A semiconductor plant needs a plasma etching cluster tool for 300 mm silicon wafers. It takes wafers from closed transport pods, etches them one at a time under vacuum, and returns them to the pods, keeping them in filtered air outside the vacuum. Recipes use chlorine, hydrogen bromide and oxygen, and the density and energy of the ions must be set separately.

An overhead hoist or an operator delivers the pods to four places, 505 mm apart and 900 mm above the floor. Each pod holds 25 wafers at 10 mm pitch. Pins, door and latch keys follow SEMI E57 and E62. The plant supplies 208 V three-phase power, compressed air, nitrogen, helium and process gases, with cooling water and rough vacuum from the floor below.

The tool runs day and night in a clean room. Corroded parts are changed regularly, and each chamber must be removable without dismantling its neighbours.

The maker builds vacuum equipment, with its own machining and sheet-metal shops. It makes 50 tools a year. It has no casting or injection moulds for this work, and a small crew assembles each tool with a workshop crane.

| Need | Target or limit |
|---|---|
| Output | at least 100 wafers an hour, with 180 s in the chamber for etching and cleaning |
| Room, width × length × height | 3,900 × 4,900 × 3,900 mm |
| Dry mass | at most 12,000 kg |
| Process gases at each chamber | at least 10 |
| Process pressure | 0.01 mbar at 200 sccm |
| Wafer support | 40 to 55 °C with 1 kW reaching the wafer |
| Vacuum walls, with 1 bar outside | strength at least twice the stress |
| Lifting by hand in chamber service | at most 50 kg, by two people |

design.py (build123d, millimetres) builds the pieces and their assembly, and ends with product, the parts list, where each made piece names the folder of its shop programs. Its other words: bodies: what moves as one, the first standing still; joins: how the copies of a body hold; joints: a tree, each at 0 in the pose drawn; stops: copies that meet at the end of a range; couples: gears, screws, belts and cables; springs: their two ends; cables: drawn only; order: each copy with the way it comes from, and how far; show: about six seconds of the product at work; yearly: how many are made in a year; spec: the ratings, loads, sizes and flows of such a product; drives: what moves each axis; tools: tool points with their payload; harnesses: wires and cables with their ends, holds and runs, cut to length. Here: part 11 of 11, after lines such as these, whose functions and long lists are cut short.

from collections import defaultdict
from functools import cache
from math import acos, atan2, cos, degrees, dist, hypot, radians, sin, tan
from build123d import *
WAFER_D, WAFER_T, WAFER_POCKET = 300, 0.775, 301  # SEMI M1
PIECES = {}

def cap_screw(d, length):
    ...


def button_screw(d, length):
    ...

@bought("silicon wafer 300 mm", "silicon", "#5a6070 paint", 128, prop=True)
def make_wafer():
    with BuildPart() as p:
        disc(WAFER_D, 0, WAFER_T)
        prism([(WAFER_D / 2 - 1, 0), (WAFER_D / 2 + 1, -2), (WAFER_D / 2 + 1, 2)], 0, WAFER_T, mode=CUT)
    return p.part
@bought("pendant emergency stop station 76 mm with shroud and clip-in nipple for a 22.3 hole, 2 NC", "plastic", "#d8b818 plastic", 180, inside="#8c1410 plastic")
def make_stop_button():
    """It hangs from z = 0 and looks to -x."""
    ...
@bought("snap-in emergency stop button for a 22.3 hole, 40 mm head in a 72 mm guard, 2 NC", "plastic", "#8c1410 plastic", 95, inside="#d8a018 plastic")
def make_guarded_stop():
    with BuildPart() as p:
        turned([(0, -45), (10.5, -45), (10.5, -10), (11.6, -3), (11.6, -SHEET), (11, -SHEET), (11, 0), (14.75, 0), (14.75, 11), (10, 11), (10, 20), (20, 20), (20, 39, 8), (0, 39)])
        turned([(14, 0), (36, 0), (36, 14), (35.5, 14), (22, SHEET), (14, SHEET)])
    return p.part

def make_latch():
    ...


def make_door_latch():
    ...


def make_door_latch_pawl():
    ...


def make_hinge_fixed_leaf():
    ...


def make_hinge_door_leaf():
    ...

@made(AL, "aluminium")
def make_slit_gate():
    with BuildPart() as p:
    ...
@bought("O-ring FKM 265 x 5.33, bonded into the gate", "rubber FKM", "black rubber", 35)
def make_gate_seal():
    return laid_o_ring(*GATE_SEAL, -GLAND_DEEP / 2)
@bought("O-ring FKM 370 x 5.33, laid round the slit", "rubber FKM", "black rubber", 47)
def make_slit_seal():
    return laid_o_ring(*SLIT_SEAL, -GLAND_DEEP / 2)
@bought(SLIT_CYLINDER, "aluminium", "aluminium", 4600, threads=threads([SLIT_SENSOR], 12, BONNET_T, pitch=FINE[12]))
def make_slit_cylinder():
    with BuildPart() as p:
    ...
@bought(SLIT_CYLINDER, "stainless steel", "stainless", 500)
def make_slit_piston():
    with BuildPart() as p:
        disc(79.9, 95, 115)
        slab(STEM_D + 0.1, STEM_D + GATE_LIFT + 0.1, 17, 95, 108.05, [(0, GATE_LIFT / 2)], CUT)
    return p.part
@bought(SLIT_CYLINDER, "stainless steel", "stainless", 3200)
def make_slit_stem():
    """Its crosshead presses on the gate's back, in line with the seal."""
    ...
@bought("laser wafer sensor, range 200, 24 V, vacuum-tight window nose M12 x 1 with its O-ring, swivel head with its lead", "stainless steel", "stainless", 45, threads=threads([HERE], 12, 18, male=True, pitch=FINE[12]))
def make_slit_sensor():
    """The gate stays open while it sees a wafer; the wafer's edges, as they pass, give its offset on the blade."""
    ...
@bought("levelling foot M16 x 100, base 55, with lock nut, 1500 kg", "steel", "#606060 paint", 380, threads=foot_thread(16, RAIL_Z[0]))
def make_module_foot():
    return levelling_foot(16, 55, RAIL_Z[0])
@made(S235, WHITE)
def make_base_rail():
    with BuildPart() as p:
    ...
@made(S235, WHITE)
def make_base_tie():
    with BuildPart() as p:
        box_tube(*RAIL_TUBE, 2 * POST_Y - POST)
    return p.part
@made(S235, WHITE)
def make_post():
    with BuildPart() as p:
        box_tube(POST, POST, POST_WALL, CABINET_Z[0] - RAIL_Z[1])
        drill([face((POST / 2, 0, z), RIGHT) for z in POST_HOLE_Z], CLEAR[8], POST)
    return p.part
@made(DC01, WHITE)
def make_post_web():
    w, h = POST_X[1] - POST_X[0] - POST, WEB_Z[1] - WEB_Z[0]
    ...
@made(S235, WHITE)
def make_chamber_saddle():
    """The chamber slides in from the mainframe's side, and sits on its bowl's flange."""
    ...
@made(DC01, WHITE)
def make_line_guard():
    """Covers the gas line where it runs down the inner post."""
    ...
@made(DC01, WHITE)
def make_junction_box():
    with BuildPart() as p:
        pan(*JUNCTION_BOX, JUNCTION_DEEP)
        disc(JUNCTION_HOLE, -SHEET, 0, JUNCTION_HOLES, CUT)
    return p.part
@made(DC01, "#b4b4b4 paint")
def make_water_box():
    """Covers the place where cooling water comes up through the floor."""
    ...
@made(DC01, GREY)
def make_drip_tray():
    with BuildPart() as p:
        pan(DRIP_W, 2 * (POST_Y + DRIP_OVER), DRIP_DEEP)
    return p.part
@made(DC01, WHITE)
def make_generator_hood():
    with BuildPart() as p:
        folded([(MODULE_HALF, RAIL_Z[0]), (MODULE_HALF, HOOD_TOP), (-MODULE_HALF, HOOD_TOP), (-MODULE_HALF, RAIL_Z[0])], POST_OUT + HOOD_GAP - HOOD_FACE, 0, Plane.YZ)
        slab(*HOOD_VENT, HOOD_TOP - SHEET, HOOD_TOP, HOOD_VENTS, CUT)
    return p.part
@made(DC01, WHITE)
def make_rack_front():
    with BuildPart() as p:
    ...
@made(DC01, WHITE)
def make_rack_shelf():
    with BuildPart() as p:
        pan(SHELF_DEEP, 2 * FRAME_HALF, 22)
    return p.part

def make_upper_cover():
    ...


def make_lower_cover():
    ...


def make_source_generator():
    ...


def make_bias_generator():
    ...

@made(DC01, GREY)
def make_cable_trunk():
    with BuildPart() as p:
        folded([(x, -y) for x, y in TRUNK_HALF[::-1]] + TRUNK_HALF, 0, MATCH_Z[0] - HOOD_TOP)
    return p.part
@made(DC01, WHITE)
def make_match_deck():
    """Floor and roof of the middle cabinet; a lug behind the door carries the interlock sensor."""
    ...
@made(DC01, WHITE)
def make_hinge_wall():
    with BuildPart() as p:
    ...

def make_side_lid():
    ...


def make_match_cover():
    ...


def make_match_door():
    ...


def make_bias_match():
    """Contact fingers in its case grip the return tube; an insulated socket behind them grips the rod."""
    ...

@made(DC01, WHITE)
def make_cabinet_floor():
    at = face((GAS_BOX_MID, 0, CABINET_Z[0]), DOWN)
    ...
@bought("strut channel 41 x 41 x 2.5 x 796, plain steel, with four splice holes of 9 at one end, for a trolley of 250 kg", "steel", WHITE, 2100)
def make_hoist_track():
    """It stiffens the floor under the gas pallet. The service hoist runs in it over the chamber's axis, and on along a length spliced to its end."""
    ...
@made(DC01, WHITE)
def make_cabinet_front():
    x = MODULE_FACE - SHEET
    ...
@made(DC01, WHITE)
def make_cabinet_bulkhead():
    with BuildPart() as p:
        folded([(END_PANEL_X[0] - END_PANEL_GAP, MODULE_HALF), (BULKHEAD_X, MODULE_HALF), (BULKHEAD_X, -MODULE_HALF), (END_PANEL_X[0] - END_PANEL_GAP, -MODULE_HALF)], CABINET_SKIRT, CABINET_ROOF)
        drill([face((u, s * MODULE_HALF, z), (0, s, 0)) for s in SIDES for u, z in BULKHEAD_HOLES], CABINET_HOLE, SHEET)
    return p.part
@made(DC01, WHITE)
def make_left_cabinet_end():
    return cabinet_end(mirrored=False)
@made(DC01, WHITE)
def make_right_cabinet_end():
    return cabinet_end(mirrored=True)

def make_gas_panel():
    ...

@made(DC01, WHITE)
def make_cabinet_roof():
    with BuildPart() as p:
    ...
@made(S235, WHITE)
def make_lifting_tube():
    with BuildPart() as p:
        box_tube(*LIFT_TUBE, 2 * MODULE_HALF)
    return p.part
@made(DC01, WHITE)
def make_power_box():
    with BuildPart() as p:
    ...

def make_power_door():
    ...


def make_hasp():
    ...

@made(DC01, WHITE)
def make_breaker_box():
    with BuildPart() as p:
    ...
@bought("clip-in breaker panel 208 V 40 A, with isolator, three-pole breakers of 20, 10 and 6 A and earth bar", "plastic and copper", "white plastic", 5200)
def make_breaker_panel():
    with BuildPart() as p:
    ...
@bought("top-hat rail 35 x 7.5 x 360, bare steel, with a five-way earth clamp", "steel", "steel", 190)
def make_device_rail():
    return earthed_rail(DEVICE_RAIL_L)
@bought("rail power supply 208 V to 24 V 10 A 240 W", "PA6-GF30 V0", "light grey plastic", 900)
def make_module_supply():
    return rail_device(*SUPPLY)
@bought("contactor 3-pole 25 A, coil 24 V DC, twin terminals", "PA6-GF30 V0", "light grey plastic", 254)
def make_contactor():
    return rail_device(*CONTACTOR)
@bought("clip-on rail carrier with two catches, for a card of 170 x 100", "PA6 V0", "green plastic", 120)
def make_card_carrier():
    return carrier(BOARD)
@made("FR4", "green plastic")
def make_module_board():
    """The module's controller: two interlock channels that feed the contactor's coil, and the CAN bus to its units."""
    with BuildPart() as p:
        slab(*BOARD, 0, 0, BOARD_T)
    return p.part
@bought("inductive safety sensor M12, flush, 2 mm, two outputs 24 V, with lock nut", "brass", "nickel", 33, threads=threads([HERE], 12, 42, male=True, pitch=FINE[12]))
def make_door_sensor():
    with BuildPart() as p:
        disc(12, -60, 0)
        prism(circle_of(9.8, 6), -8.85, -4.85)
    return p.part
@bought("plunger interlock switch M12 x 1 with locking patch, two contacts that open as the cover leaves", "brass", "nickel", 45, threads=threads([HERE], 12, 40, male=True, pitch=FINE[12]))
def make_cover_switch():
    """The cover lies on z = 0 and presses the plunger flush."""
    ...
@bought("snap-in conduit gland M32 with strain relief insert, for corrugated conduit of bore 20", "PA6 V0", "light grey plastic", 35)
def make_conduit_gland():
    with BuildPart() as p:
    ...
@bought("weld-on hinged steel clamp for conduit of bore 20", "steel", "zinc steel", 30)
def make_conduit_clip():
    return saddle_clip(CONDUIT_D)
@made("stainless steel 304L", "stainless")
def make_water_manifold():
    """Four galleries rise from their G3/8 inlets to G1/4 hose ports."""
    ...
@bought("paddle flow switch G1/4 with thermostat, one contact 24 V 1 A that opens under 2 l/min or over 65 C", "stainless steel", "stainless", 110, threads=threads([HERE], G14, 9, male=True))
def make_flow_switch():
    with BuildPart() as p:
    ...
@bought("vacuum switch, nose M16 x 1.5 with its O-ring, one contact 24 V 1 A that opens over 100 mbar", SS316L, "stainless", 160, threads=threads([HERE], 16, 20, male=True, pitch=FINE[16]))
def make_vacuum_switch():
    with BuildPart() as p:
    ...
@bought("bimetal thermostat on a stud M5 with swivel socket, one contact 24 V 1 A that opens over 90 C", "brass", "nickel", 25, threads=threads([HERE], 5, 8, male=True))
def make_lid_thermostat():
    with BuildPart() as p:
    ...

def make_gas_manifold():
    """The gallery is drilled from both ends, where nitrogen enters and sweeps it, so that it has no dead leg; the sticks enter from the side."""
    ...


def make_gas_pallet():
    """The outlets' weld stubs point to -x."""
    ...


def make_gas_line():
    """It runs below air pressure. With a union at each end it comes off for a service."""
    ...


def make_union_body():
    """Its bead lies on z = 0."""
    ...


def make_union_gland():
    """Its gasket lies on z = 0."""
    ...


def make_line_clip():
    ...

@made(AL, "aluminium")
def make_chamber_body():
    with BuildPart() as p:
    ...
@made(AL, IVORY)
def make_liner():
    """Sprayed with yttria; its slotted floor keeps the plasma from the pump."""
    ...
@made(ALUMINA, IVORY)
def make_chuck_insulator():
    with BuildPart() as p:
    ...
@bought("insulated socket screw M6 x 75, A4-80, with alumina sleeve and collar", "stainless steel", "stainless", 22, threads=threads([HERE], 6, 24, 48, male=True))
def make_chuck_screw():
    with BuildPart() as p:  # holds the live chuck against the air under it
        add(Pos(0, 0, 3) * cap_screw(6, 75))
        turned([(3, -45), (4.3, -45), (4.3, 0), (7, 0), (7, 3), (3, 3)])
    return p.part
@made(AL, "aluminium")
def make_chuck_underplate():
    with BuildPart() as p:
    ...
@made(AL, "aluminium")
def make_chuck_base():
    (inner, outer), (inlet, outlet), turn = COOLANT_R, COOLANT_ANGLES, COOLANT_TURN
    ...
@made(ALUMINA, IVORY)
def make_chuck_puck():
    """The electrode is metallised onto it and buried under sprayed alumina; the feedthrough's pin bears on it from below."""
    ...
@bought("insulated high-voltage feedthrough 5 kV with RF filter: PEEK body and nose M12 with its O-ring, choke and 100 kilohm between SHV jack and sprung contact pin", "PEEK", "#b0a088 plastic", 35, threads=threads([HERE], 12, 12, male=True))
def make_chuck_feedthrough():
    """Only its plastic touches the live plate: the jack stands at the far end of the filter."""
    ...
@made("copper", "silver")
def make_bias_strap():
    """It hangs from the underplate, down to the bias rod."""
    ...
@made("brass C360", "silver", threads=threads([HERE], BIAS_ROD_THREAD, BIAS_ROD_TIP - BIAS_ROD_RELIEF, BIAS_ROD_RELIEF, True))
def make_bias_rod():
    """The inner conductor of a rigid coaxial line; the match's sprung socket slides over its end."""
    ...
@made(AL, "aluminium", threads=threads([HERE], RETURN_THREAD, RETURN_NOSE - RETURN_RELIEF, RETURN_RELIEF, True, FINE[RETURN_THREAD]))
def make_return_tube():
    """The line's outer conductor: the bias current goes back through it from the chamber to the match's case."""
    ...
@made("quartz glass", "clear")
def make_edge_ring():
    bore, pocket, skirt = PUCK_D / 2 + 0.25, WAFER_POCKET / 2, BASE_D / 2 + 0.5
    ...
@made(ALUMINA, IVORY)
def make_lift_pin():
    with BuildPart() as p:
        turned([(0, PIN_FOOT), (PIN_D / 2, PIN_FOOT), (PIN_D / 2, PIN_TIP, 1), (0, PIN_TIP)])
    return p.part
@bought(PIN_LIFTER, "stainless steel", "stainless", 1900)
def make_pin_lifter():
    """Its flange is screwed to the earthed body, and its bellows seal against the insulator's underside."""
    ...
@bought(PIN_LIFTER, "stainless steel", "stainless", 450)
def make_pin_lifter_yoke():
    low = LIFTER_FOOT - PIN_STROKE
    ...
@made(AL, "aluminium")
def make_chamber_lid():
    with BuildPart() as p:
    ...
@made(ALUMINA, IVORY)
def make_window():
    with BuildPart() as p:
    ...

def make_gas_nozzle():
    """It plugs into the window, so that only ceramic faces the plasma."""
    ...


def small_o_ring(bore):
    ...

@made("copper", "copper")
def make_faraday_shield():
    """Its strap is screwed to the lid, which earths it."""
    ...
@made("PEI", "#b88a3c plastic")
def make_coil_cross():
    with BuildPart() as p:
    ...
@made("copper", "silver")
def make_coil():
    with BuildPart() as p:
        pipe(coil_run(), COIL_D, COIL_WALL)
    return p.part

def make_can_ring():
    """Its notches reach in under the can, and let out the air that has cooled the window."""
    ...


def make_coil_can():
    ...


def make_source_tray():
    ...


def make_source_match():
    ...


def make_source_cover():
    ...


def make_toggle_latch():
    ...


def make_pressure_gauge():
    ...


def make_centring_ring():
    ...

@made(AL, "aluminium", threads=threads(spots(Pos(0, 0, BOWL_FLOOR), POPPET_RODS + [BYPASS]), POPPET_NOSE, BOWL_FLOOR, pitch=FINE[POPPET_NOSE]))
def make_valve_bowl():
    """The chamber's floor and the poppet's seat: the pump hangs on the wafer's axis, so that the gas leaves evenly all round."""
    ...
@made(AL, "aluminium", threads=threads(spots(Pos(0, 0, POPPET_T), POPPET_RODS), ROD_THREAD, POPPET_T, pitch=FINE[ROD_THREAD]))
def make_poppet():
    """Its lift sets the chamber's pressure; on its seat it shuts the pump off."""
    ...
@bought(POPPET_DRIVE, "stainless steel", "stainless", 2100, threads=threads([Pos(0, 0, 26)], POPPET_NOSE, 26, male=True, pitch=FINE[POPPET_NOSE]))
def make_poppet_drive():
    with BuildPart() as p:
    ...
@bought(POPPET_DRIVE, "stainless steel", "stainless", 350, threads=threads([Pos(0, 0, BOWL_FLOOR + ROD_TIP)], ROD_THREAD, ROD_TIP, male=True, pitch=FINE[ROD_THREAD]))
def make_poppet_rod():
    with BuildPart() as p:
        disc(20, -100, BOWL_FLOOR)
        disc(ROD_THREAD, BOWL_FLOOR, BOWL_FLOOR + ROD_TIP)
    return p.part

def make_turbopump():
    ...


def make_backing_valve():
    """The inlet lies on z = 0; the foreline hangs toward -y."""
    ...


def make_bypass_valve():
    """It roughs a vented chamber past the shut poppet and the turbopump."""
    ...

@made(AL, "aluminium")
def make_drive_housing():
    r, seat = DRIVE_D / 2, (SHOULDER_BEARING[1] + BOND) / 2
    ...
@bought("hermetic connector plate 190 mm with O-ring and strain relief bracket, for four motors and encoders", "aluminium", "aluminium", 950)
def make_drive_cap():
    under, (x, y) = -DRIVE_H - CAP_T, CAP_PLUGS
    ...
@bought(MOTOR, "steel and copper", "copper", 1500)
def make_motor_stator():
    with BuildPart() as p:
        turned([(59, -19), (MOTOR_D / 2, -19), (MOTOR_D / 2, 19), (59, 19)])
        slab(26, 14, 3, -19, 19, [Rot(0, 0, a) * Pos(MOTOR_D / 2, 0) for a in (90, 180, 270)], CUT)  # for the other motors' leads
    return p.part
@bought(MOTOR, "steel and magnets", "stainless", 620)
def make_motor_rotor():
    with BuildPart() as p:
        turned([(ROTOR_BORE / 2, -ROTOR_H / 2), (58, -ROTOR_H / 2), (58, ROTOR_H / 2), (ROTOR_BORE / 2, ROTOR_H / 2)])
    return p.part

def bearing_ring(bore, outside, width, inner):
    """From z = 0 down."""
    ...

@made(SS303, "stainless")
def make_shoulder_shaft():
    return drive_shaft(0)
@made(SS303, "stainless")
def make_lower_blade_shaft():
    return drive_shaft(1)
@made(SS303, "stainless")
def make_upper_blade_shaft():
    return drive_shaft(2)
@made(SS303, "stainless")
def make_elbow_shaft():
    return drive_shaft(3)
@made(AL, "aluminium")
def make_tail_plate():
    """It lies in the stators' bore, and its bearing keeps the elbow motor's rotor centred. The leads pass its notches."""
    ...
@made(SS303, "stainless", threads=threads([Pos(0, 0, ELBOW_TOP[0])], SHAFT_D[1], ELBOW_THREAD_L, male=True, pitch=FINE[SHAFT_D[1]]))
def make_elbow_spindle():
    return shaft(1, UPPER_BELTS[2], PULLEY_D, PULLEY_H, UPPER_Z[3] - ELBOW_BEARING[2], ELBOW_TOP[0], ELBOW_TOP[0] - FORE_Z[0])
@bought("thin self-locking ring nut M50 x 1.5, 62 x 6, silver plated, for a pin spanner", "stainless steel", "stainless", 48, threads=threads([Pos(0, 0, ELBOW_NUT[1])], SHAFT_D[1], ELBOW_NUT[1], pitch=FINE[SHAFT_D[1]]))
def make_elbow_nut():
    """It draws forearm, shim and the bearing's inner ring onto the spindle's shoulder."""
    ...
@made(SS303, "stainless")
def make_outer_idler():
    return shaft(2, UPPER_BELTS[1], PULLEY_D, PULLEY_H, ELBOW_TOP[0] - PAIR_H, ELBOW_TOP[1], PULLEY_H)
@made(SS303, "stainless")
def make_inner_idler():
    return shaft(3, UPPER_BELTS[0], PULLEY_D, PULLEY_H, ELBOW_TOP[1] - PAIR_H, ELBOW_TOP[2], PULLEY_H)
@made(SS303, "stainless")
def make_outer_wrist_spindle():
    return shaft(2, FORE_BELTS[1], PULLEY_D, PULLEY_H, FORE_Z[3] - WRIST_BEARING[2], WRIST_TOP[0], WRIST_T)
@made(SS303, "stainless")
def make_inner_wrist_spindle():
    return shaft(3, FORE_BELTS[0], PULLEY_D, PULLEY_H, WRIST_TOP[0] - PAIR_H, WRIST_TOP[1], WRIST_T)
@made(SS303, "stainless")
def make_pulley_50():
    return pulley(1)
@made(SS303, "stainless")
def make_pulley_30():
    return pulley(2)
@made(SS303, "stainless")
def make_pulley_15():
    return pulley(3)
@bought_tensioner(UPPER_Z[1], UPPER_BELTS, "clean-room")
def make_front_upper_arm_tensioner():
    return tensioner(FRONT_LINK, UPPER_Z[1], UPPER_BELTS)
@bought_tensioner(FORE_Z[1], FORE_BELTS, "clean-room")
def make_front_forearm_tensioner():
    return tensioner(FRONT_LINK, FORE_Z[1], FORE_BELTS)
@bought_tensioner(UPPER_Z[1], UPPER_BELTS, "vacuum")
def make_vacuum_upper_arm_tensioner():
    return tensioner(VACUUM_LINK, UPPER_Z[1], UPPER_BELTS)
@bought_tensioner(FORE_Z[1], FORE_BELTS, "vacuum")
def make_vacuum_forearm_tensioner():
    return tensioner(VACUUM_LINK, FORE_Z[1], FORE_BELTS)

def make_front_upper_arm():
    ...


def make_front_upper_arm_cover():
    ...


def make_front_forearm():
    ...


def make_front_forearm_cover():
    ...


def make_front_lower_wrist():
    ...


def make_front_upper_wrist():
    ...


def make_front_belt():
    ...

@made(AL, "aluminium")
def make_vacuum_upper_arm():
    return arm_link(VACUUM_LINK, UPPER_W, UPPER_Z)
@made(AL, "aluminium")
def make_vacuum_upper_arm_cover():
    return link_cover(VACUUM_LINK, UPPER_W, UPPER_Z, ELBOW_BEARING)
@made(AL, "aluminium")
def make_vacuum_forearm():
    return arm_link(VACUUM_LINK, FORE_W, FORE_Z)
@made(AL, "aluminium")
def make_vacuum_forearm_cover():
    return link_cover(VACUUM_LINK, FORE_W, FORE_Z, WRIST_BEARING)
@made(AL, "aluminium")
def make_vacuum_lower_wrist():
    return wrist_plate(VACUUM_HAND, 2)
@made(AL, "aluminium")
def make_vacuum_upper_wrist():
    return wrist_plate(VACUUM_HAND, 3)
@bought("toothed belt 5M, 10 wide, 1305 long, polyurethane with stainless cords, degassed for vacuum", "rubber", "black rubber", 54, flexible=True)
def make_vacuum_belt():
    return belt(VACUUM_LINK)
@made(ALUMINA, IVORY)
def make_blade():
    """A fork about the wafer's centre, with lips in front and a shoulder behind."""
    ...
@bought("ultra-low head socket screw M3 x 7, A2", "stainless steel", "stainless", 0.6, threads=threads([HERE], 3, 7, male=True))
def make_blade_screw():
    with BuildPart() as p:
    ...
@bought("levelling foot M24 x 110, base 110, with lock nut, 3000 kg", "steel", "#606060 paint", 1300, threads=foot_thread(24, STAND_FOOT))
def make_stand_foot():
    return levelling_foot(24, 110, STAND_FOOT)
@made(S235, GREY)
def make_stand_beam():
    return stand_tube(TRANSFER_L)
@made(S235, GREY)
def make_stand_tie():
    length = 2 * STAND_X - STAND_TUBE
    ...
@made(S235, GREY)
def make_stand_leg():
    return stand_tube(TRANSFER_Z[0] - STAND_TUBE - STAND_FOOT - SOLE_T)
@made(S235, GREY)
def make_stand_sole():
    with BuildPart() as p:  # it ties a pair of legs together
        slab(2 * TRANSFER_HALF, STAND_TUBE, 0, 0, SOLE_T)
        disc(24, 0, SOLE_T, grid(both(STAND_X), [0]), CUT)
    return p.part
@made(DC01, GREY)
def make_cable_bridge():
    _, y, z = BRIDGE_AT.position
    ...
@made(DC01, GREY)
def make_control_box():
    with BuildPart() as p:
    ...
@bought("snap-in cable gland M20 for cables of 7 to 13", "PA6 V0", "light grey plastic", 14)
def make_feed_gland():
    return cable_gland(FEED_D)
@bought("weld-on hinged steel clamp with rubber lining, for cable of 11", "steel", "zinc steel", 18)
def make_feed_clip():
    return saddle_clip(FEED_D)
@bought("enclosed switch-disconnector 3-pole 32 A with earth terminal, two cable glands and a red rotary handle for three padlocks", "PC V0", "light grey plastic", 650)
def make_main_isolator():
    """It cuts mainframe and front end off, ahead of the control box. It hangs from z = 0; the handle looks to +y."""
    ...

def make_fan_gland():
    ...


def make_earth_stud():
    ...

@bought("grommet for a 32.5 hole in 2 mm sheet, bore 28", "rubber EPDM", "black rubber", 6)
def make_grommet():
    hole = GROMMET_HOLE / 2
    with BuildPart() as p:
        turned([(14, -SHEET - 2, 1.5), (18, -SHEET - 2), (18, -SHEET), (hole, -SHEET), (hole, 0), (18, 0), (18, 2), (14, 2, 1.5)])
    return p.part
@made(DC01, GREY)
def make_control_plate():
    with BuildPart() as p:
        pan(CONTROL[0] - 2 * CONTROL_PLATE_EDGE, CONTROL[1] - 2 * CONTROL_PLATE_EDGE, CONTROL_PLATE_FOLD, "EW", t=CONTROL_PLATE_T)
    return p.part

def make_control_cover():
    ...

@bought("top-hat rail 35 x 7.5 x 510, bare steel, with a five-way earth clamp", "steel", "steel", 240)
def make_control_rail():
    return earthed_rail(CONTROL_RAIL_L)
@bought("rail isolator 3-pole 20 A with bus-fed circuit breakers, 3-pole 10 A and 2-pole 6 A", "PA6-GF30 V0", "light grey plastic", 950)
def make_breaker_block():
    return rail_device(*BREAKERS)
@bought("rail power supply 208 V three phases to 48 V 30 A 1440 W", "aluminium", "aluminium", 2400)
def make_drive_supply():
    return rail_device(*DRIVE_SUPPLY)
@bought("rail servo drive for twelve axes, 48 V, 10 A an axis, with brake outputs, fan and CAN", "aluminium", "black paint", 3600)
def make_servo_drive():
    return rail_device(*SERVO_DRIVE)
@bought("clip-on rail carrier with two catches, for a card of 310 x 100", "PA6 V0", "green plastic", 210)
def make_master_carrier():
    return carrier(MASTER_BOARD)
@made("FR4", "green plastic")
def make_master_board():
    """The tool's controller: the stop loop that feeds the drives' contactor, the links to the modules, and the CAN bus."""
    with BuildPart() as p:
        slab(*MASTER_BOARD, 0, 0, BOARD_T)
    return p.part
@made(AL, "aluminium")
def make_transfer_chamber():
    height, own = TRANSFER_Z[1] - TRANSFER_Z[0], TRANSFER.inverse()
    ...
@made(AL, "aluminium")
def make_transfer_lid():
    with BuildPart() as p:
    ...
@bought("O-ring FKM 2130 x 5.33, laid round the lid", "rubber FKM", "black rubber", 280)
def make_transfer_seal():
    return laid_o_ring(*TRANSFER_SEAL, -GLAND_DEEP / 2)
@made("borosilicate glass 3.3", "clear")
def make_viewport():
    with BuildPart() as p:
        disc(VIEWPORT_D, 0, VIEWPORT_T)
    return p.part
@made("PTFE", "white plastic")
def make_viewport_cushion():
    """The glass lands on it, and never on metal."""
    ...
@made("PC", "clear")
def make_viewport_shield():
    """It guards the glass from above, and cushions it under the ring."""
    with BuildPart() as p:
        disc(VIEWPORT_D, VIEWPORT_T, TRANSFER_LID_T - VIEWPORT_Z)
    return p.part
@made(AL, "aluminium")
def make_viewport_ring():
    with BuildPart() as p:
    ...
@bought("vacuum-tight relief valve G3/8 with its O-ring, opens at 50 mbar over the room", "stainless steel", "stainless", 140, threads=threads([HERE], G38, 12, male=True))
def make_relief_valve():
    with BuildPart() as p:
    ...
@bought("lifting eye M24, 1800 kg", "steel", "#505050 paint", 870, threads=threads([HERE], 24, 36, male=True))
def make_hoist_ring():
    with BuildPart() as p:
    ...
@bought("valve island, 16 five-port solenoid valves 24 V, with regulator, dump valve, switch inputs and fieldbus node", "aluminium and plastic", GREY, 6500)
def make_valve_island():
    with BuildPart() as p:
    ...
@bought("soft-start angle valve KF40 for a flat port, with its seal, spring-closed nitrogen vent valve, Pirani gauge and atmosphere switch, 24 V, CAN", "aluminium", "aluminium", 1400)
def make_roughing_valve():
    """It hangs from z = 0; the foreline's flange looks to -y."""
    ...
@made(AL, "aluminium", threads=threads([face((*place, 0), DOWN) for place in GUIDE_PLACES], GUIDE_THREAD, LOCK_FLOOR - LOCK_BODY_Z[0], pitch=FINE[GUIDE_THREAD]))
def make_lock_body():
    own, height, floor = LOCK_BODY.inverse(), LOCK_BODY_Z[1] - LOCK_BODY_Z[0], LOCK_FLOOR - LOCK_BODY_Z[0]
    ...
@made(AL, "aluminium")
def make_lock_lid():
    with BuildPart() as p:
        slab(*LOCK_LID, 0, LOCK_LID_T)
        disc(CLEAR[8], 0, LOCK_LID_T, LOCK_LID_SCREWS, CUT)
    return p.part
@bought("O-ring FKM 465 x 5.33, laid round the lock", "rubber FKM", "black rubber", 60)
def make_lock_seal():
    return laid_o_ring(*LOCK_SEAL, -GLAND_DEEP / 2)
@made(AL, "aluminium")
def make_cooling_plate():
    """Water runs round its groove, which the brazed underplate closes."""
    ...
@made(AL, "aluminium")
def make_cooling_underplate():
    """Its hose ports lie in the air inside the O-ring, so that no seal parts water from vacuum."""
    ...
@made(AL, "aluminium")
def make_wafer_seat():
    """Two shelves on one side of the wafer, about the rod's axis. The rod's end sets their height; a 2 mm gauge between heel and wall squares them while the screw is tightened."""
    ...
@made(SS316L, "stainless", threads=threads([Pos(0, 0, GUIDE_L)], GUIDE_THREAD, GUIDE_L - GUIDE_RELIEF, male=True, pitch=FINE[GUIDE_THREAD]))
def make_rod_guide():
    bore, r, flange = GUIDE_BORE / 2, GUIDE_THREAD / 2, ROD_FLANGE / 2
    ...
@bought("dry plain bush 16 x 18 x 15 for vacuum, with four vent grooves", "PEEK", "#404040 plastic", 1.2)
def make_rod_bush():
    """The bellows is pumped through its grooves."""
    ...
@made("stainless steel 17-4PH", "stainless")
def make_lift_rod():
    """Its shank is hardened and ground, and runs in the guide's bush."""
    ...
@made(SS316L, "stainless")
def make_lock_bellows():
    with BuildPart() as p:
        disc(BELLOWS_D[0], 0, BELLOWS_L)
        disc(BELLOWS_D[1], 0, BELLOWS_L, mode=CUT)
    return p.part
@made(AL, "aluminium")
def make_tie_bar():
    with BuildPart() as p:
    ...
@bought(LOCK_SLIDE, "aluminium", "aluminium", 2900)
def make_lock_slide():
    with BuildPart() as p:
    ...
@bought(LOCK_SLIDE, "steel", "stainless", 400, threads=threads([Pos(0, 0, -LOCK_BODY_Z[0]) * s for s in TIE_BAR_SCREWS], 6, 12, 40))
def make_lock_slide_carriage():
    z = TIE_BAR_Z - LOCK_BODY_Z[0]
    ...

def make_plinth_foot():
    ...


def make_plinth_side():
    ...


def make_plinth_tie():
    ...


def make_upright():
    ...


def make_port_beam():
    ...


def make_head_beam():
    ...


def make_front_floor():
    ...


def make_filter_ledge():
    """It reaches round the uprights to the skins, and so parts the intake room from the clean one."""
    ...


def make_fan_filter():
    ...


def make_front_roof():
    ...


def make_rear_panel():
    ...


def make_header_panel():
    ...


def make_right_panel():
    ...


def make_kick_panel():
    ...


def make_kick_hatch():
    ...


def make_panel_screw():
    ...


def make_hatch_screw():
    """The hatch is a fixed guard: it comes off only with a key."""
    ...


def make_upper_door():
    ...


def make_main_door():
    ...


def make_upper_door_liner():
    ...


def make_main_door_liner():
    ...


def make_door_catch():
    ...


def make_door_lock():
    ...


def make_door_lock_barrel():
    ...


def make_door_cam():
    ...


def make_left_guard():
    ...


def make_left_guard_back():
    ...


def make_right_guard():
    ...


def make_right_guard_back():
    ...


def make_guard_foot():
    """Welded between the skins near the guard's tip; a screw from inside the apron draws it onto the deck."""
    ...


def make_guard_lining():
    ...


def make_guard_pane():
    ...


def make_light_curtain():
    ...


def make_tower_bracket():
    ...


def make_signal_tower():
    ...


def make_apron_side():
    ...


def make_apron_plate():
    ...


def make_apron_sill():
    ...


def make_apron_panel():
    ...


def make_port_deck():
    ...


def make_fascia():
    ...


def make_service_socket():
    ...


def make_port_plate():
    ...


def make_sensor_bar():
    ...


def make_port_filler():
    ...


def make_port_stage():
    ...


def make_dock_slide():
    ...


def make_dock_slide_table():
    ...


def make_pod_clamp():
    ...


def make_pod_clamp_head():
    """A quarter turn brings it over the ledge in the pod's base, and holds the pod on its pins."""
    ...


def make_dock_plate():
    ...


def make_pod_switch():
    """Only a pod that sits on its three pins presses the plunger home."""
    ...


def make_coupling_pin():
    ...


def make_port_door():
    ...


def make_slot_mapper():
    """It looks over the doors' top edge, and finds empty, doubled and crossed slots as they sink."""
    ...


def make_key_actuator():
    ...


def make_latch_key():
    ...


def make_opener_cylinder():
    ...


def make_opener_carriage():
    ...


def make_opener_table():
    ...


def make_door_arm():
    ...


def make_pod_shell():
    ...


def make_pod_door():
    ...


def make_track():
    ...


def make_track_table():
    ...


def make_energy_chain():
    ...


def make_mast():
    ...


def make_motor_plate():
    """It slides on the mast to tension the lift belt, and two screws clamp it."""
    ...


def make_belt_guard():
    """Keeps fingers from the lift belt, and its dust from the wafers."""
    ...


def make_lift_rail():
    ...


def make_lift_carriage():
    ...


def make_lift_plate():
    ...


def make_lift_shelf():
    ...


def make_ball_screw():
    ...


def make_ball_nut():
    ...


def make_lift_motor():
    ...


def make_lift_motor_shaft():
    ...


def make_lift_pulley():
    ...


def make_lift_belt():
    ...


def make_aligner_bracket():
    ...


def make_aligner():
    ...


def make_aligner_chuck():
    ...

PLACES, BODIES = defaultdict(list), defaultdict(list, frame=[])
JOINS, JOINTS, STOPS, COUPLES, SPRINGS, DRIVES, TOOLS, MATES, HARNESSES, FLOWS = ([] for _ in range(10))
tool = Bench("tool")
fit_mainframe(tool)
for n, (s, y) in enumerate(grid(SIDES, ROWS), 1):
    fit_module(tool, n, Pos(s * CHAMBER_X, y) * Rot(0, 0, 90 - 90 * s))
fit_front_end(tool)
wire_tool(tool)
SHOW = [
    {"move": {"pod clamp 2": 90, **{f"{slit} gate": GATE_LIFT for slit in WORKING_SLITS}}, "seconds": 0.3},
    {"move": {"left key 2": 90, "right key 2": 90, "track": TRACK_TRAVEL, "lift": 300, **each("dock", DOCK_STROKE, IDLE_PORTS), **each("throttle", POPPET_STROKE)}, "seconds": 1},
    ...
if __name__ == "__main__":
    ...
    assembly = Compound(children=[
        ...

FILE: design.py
        *[at * make_gas_line() for at in PLACES["Gas line"]],  # Gas line
        *[at * make_union_gland() for at in PLACES["Union gland"]],  # Union gland
        *[at * make_union_body() for at in PLACES["Union body"]],  # Union body
        *[at * make_line_clip() for at in PLACES["Line clip"]],  # Line clip
        *[at * make_gas_nozzle() for at in PLACES["Gas nozzle"]],  # Gas nozzle
        *[at * small_o_ring(20) for at in PLACES["O-ring 20"]],  # O-ring 20
        *[at * make_can_ring() for at in PLACES["Can ring"]],  # Can ring
        *[at * make_coil_can() for at in PLACES["Coil can"]],  # Coil can
        *[at * make_source_tray() for at in PLACES["Source tray"]],  # Source tray
        *[at * cap_screw(10, 160) for at in PLACES["Cap screw M10x160"]],  # Cap screw M10x160
        *[at * make_source_match() for at in PLACES["Source match"]],  # Source match
        *[at * cap_screw(16, 60) for at in PLACES["Cap screw M16x60"]],  # Cap screw M16x60
        *[at * make_pressure_gauge() for at in PLACES["Pressure gauge"]],  # Pressure gauge
        *[at * make_centring_ring() for at in PLACES["Centring ring"]],  # Centring ring
        *[at * make_turbopump() for at in PLACES["Turbopump"]],  # Turbopump
        *[at * cap_screw(10, 40) for at in PLACES["Cap screw M10x40"]],  # Cap screw M10x40
        *[at * make_bypass_valve() for at in PLACES["Bypass valve"]],  # Bypass valve
        *[at * make_backing_valve() for at in PLACES["Backing valve"]],  # Backing valve
        *[at * make_gas_manifold() for at in PLACES["Gas manifold"]],  # Gas manifold
        *[at * make_gas_pallet() for at in PLACES["Gas pallet"]],  # Gas pallet
        *[at * make_bias_match() for at in PLACES["Bias match"]],  # Bias match
        *[at * make_source_generator() for at in PLACES["Source generator"]],  # Source generator
        *[at * make_bias_generator() for at in PLACES["Bias generator"]],  # Bias generator
        *[at * make_source_cover() for at in PLACES["Source cover"]],  # Source cover
        *[at * make_toggle_latch() for at in PLACES["Toggle latch"]],  # Toggle latch
        *[at * make_match_cover() for at in PLACES["Match cover"]],  # Match cover
        *[at * make_side_lid() for at in PLACES["Side lid"]],  # Side lid
        *[at * make_match_door() for at in PLACES["Match door"]],  # Match door
        *[at * make_door_latch() for at in PLACES["Door latch"]],  # Door latch
        *[at * make_door_latch_pawl() for at in PLACES["Door latch pawl"]],  # Door latch pawl
        *[at * make_hinge_fixed_leaf() for at in PLACES["Hinge fixed leaf"]],  # Hinge fixed leaf
        *[at * make_hinge_door_leaf() for at in PLACES["Hinge door leaf"]],  # Hinge door leaf
        *[at * make_lower_cover() for at in PLACES["Lower cover"]],  # Lower cover
        *[at * make_latch() for at in PLACES["Latch"]],  # Latch
        *[at * make_upper_cover() for at in PLACES["Upper cover"]],  # Upper cover
        *[at * make_gas_panel() for at in PLACES["Gas panel"]],  # Gas panel
        *[at * make_power_door() for at in PLACES["Power door"]],  # Power door
        *[at * make_hasp() for at in PLACES["Hasp"]],  # Hasp
        *[at * make_plinth_side() for at in PLACES["Plinth side"]],  # Plinth side
        *[at * make_plinth_tie() for at in PLACES["Plinth tie"]],  # Plinth tie
        *[at * make_front_floor() for at in PLACES["Front floor"]],  # Front floor
        *[at * make_upright() for at in PLACES["Upright"]],  # Upright
        *[at * make_port_beam() for at in PLACES["Port beam"]],  # Port beam
        *[at * make_port_filler() for at in PLACES["Port filler"]],  # Port filler
        *[at * make_head_beam() for at in PLACES["Head beam"]],  # Head beam
        *[at * make_filter_ledge() for at in PLACES["Filter ledge"]],  # Filter ledge
        *[at * make_front_roof() for at in PLACES["Front roof"]],  # Front roof
        *[at * make_rear_panel() for at in PLACES["Rear panel"]],  # Rear panel
        *[at * make_earth_stud() for at in PLACES["Earth stud"]],  # Earth stud
        *[at * make_fan_gland() for at in PLACES["Fan gland"]],  # Fan gland
        *[at * make_right_panel() for at in PLACES["Right panel"]],  # Right panel
        *[at * make_aligner_bracket() for at in PLACES["Aligner bracket"]],  # Aligner bracket
        *[at * make_kick_panel() for at in PLACES["Kick panel"]],  # Kick panel
        *[at * make_apron_side() for at in PLACES["Apron side"]],  # Apron side
        *[at * make_apron_plate() for at in PLACES["Apron plate"]],  # Apron plate
        *[at * make_apron_sill() for at in PLACES["Apron sill"]],  # Apron sill
        *[at * make_plinth_foot() for at in PLACES["Plinth foot"]],  # Plinth foot
        *[at * make_door_catch() for at in PLACES["Door catch"]],  # Door catch
        *[at * make_track() for at in PLACES["Track"]],  # Track
        *[at * make_track_table() for at in PLACES["Track table"]],  # Track table
        *[at * make_energy_chain() for at in PLACES["Energy chain"]],  # Energy chain
        *[at * make_mast() for at in PLACES["Mast"]],  # Mast
        *[at * make_motor_plate() for at in PLACES["Motor plate"]],  # Motor plate
        *[at * make_lift_rail() for at in PLACES["Lift rail"]],  # Lift rail
        *[at * make_lift_carriage() for at in PLACES["Lift carriage"]],  # Lift carriage
        *[at * make_lift_plate() for at in PLACES["Lift plate"]],  # Lift plate
        *[at * cap_screw(5, 25) for at in PLACES["Cap screw M5x25"]],  # Cap screw M5x25
        *[at * make_ball_screw() for at in PLACES["Ball screw"]],  # Ball screw
        *[at * make_ball_nut() for at in PLACES["Ball nut"]],  # Ball nut
        *[at * bearing_ring(12, 32, 20, False) for at in PLACES["Bearing 12x32x20 outer"]],  # Bearing 12x32x20 outer
        *[at * bearing_ring(12, 32, 20, True) for at in PLACES["Bearing 12x32x20 inner"]],  # Bearing 12x32x20 inner
        *[at * make_lift_motor() for at in PLACES["Lift motor"]],  # Lift motor
        *[at * make_lift_motor_shaft() for at in PLACES["Lift motor shaft"]],  # Lift motor shaft
        *[at * make_lift_pulley() for at in PLACES["Lift pulley"]],  # Lift pulley
        *[at * make_lift_belt() for at in PLACES["Lift belt"]],  # Lift belt
        *[at * make_belt_guard() for at in PLACES["Belt guard"]],  # Belt guard
        *[at * cap_screw(10, 30) for at in PLACES["Cap screw M10x30"]],  # Cap screw M10x30
        *[at * make_lift_shelf() for at in PLACES["Lift shelf"]],  # Lift shelf
        *[at * make_front_upper_arm() for at in PLACES["Front upper arm"]],  # Front upper arm
        *[at * make_front_belt() for at in PLACES["Front belt"]],  # Front belt
        *[at * make_front_upper_arm_cover() for at in PLACES["Front upper arm cover"]],  # Front upper arm cover
        *[at * make_front_forearm() for at in PLACES["Front forearm"]],  # Front forearm
        *[at * make_front_forearm_cover() for at in PLACES["Front forearm cover"]],  # Front forearm cover
        *[at * make_front_lower_wrist() for at in PLACES["Front lower wrist"]],  # Front lower wrist
        *[at * make_front_upper_wrist() for at in PLACES["Front upper wrist"]],  # Front upper wrist
        *[at * make_aligner() for at in PLACES["Aligner"]],  # Aligner
        *[at * make_aligner_chuck() for at in PLACES["Aligner chuck"]],  # Aligner chuck
        *[at * make_port_plate() for at in PLACES["Port plate"]],  # Port plate
        *[at * make_sensor_bar() for at in PLACES["Sensor bar"]],  # Sensor bar
        *[at * make_pod_switch() for at in PLACES["Pod switch"]],  # Pod switch
        *[at * make_slot_mapper() for at in PLACES["Slot mapper"]],  # Slot mapper
        *[at * make_port_stage() for at in PLACES["Port stage"]],  # Port stage
        *[at * make_dock_slide() for at in PLACES["Dock slide"]],  # Dock slide
        *[at * make_dock_slide_table() for at in PLACES["Dock slide table"]],  # Dock slide table
        *[at * make_dock_plate() for at in PLACES["Dock plate"]],  # Dock plate
        *[at * make_pod_clamp() for at in PLACES["Pod clamp"]],  # Pod clamp
        *[at * make_pod_clamp_head() for at in PLACES["Pod clamp head"]],  # Pod clamp head
        *[at * make_coupling_pin() for at in PLACES["Coupling pin"]],  # Coupling pin
        *[at * make_opener_cylinder() for at in PLACES["Opener cylinder"]],  # Opener cylinder
        *[at * make_opener_carriage() for at in PLACES["Opener carriage"]],  # Opener carriage
        *[at * make_opener_table() for at in PLACES["Opener table"]],  # Opener table
        *[at * cap_screw(6, 20) for at in PLACES["Cap screw M6x20"]],  # Cap screw M6x20
        *[at * make_door_arm() for at in PLACES["Door arm"]],  # Door arm
        *[at * make_port_door() for at in PLACES["Port door"]],  # Port door
        *[at * cap_screw(5, 30) for at in PLACES["Cap screw M5x30"]],  # Cap screw M5x30
        *[at * make_key_actuator() for at in PLACES["Key actuator"]],  # Key actuator
        *[at * make_latch_key() for at in PLACES["Latch key"]],  # Latch key
        *[at * button_screw(6, 20) for at in PLACES["Button screw M6x20"]],  # Button screw M6x20
        *[at * make_port_deck() for at in PLACES["Port deck"]],  # Port deck
        *[at * make_apron_panel() for at in PLACES["Apron panel"]],  # Apron panel
        *[at * make_left_guard() for at in PLACES["Left guard"]],  # Left guard
        *[at * make_left_guard_back() for at in PLACES["Left guard back"]],  # Left guard back
        *[at * make_guard_lining() for at in PLACES["Guard lining"]],  # Guard lining
        *[at * make_guard_pane() for at in PLACES["Guard pane"]],  # Guard pane
        *[at * make_guard_foot() for at in PLACES["Guard foot"]],  # Guard foot
        *[at * make_light_curtain() for at in PLACES["Light curtain"]],  # Light curtain
        *[at * cap_screw(5, 45) for at in PLACES["Cap screw M5x45"]],  # Cap screw M5x45
        *[at * make_right_guard() for at in PLACES["Right guard"]],  # Right guard
        *[at * make_tower_bracket() for at in PLACES["Tower bracket"]],  # Tower bracket
        *[at * make_right_guard_back() for at in PLACES["Right guard back"]],  # Right guard back
        *[at * make_signal_tower() for at in PLACES["Signal tower"]],  # Signal tower
        *[at * make_fan_filter() for at in PLACES["Fan filter"]],  # Fan filter
        *[at * make_fascia() for at in PLACES["Fascia"]],  # Fascia
        *[at * make_service_socket() for at in PLACES["Service socket"]],  # Service socket
        *[at * make_header_panel() for at in PLACES["Header panel"]],  # Header panel
        *[at * make_kick_hatch() for at in PLACES["Kick hatch"]],  # Kick hatch
        *[at * make_hatch_screw() for at in PLACES["Hatch screw"]],  # Hatch screw
        *[at * make_panel_screw() for at in PLACES["Panel screw"]],  # Panel screw
        *[at * make_main_door() for at in PLACES["Main door"]],  # Main door
        *[at * make_main_door_liner() for at in PLACES["Main door liner"]],  # Main door liner
        *[at * make_door_lock() for at in PLACES["Door lock"]],  # Door lock
        *[at * make_door_lock_barrel() for at in PLACES["Door lock barrel"]],  # Door lock barrel
        *[at * make_door_cam() for at in PLACES["Door cam"]],  # Door cam
        *[at * make_upper_door() for at in PLACES["Upper door"]],  # Upper door
        *[at * make_upper_door_liner() for at in PLACES["Upper door liner"]],  # Upper door liner
        *[at * make_pod_shell() for at in PLACES["Pod shell"]],  # Pod shell
        *[at * make_pod_door() for at in PLACES["Pod door"]],  # Pod door
        *[at * make_control_cover() for at in PLACES["Control cover"]],  # Control cover
    ])

product = {
    "name": "Six-chamber 300 mm cluster tool",
    "yearly": 50,
    "pieces": PIECES,
    "bodies": BODIES,
    "joins": JOINS,
    "joints": JOINTS,
    "stops": STOPS,
    "couples": COUPLES,
    "springs": SPRINGS,
    "drives": DRIVES,
    "tools": TOOLS,
    # Supplies
    #   208 V, three phases, 40 A, from the fab to each module's breaker panel, 4x10; 20 A through the main isolator to the control box, 4x4
    #   24 V, 10 A, from a supply in each power box and one in the control box; 48 V, 30 A, behind the control box's contactor
    # Each module
    #   source generator 208 V 12 A, bias generator 208 V 6 A: breaker and contactor, 4 mm2 in conduit; coax to their matches
    #   chuck bias: from its match along the bias rod and strap, and back through chamber body and return tube
    #   turbopump 208 V 3 A: breaker, 1.5 mm2
    #   matches, throttle drives, bypass valve, gauge, gas pallet, pump: fused 24 V and CAN from the module board, 4x0.5 screened each
    #   chuck electrode: 2 kV from the bias match, coax, through the feedthrough's RF filter; it returns through the plasma and the earthed chamber
    #   air at 6 bar, hose 8x6, and helium and purge nitrogen, hose 6x4: from the fab through the roof to the gas pallet
    #   slit valve, pin lifter, backing valve: air from the gas pallet's pilot valves, hose 4x2.5; end switches and the slit's wafer sensor to the pallet's inputs, 0.14 mm2
    #   lid thermostat, vacuum switch and two flow switches: in series with the contactor's coil and the process gases' permit, 0.25 mm2
    #   two stop buttons, the door sensor, and the switches of source cover, gas panel and power door: two channels to the module board's relays,
    #   which drop the contactor and the gas pallet's 24 V, 4x0.34; stop loop and RS-485 to the master board, 5x0.34
    # Mainframe and front end, from the control box
    #   eight arm motors 48 V 3 A: servo drive, 12x0.75 and 16x0.14 to each robot
    #   track, lift and two lock slides 48 V 6 A, with brakes and encoders: servo drive, 8x1 each; a chain along the track, a loop on the mast
    #   aligner, valve island, roughing valves, ports, tower, service sockets: fused 24 V and CAN from the master board, 4x0.5 screened each
    #   two fan filters 208 V 0.7 A: breaker, 3x1 each; the front end's frame: earth, 4 mm2
    #   two stop buttons, two door sensors: the master board's relays, which drop the contactor and the 24 V of valve island and ports, 4x0.34 each
    #   light curtain: two relays of its own, which drop the 24 V of the ports alone, 4x0.34
    #   vent valves: nitrogen, hose 6x4; the locks' slit valves: air from the valve island, end switches and wafer sensors to its inputs, 5x0.14
    #   docks, pod clamps, openers and keys: air from each opener's valves; dock switches, pod switch, sensor bar and slot mapper to its inputs, 0.14 mm2
    "cables": [],
    "harnesses": HARNESSES,
    "order": tool.steps,
    "show": SHOW,
    "spec": {
        "grams": 10500000,  # an estimate, dry, without the pumps and chillers that stand apart
        "size": [3460, 4420, 3470],
        "mates": MATES,
        "wafer": WAFER_D,
        "vacuum": ["Transfer chamber-1", "Transfer lid-1", "Lock body-1", "Lock lid-1", "Chamber body-1", "Chamber lid-1", "Window-1"],
        "mbar": 1e-6,
        "wetted": ["Liner-1", "Window-1", "Gas nozzle-1", "Chuck puck-1", "Edge ring-1", "Gas manifold-1", "Gas line-1"],
        "meets": ["Cl2", "HBr", "O2 plasma"],
        "flows": FLOWS,
        "bar": 2,
        "range_c": [20, 60],
        "volts": 208,
        "watts": 90000,
    },
}
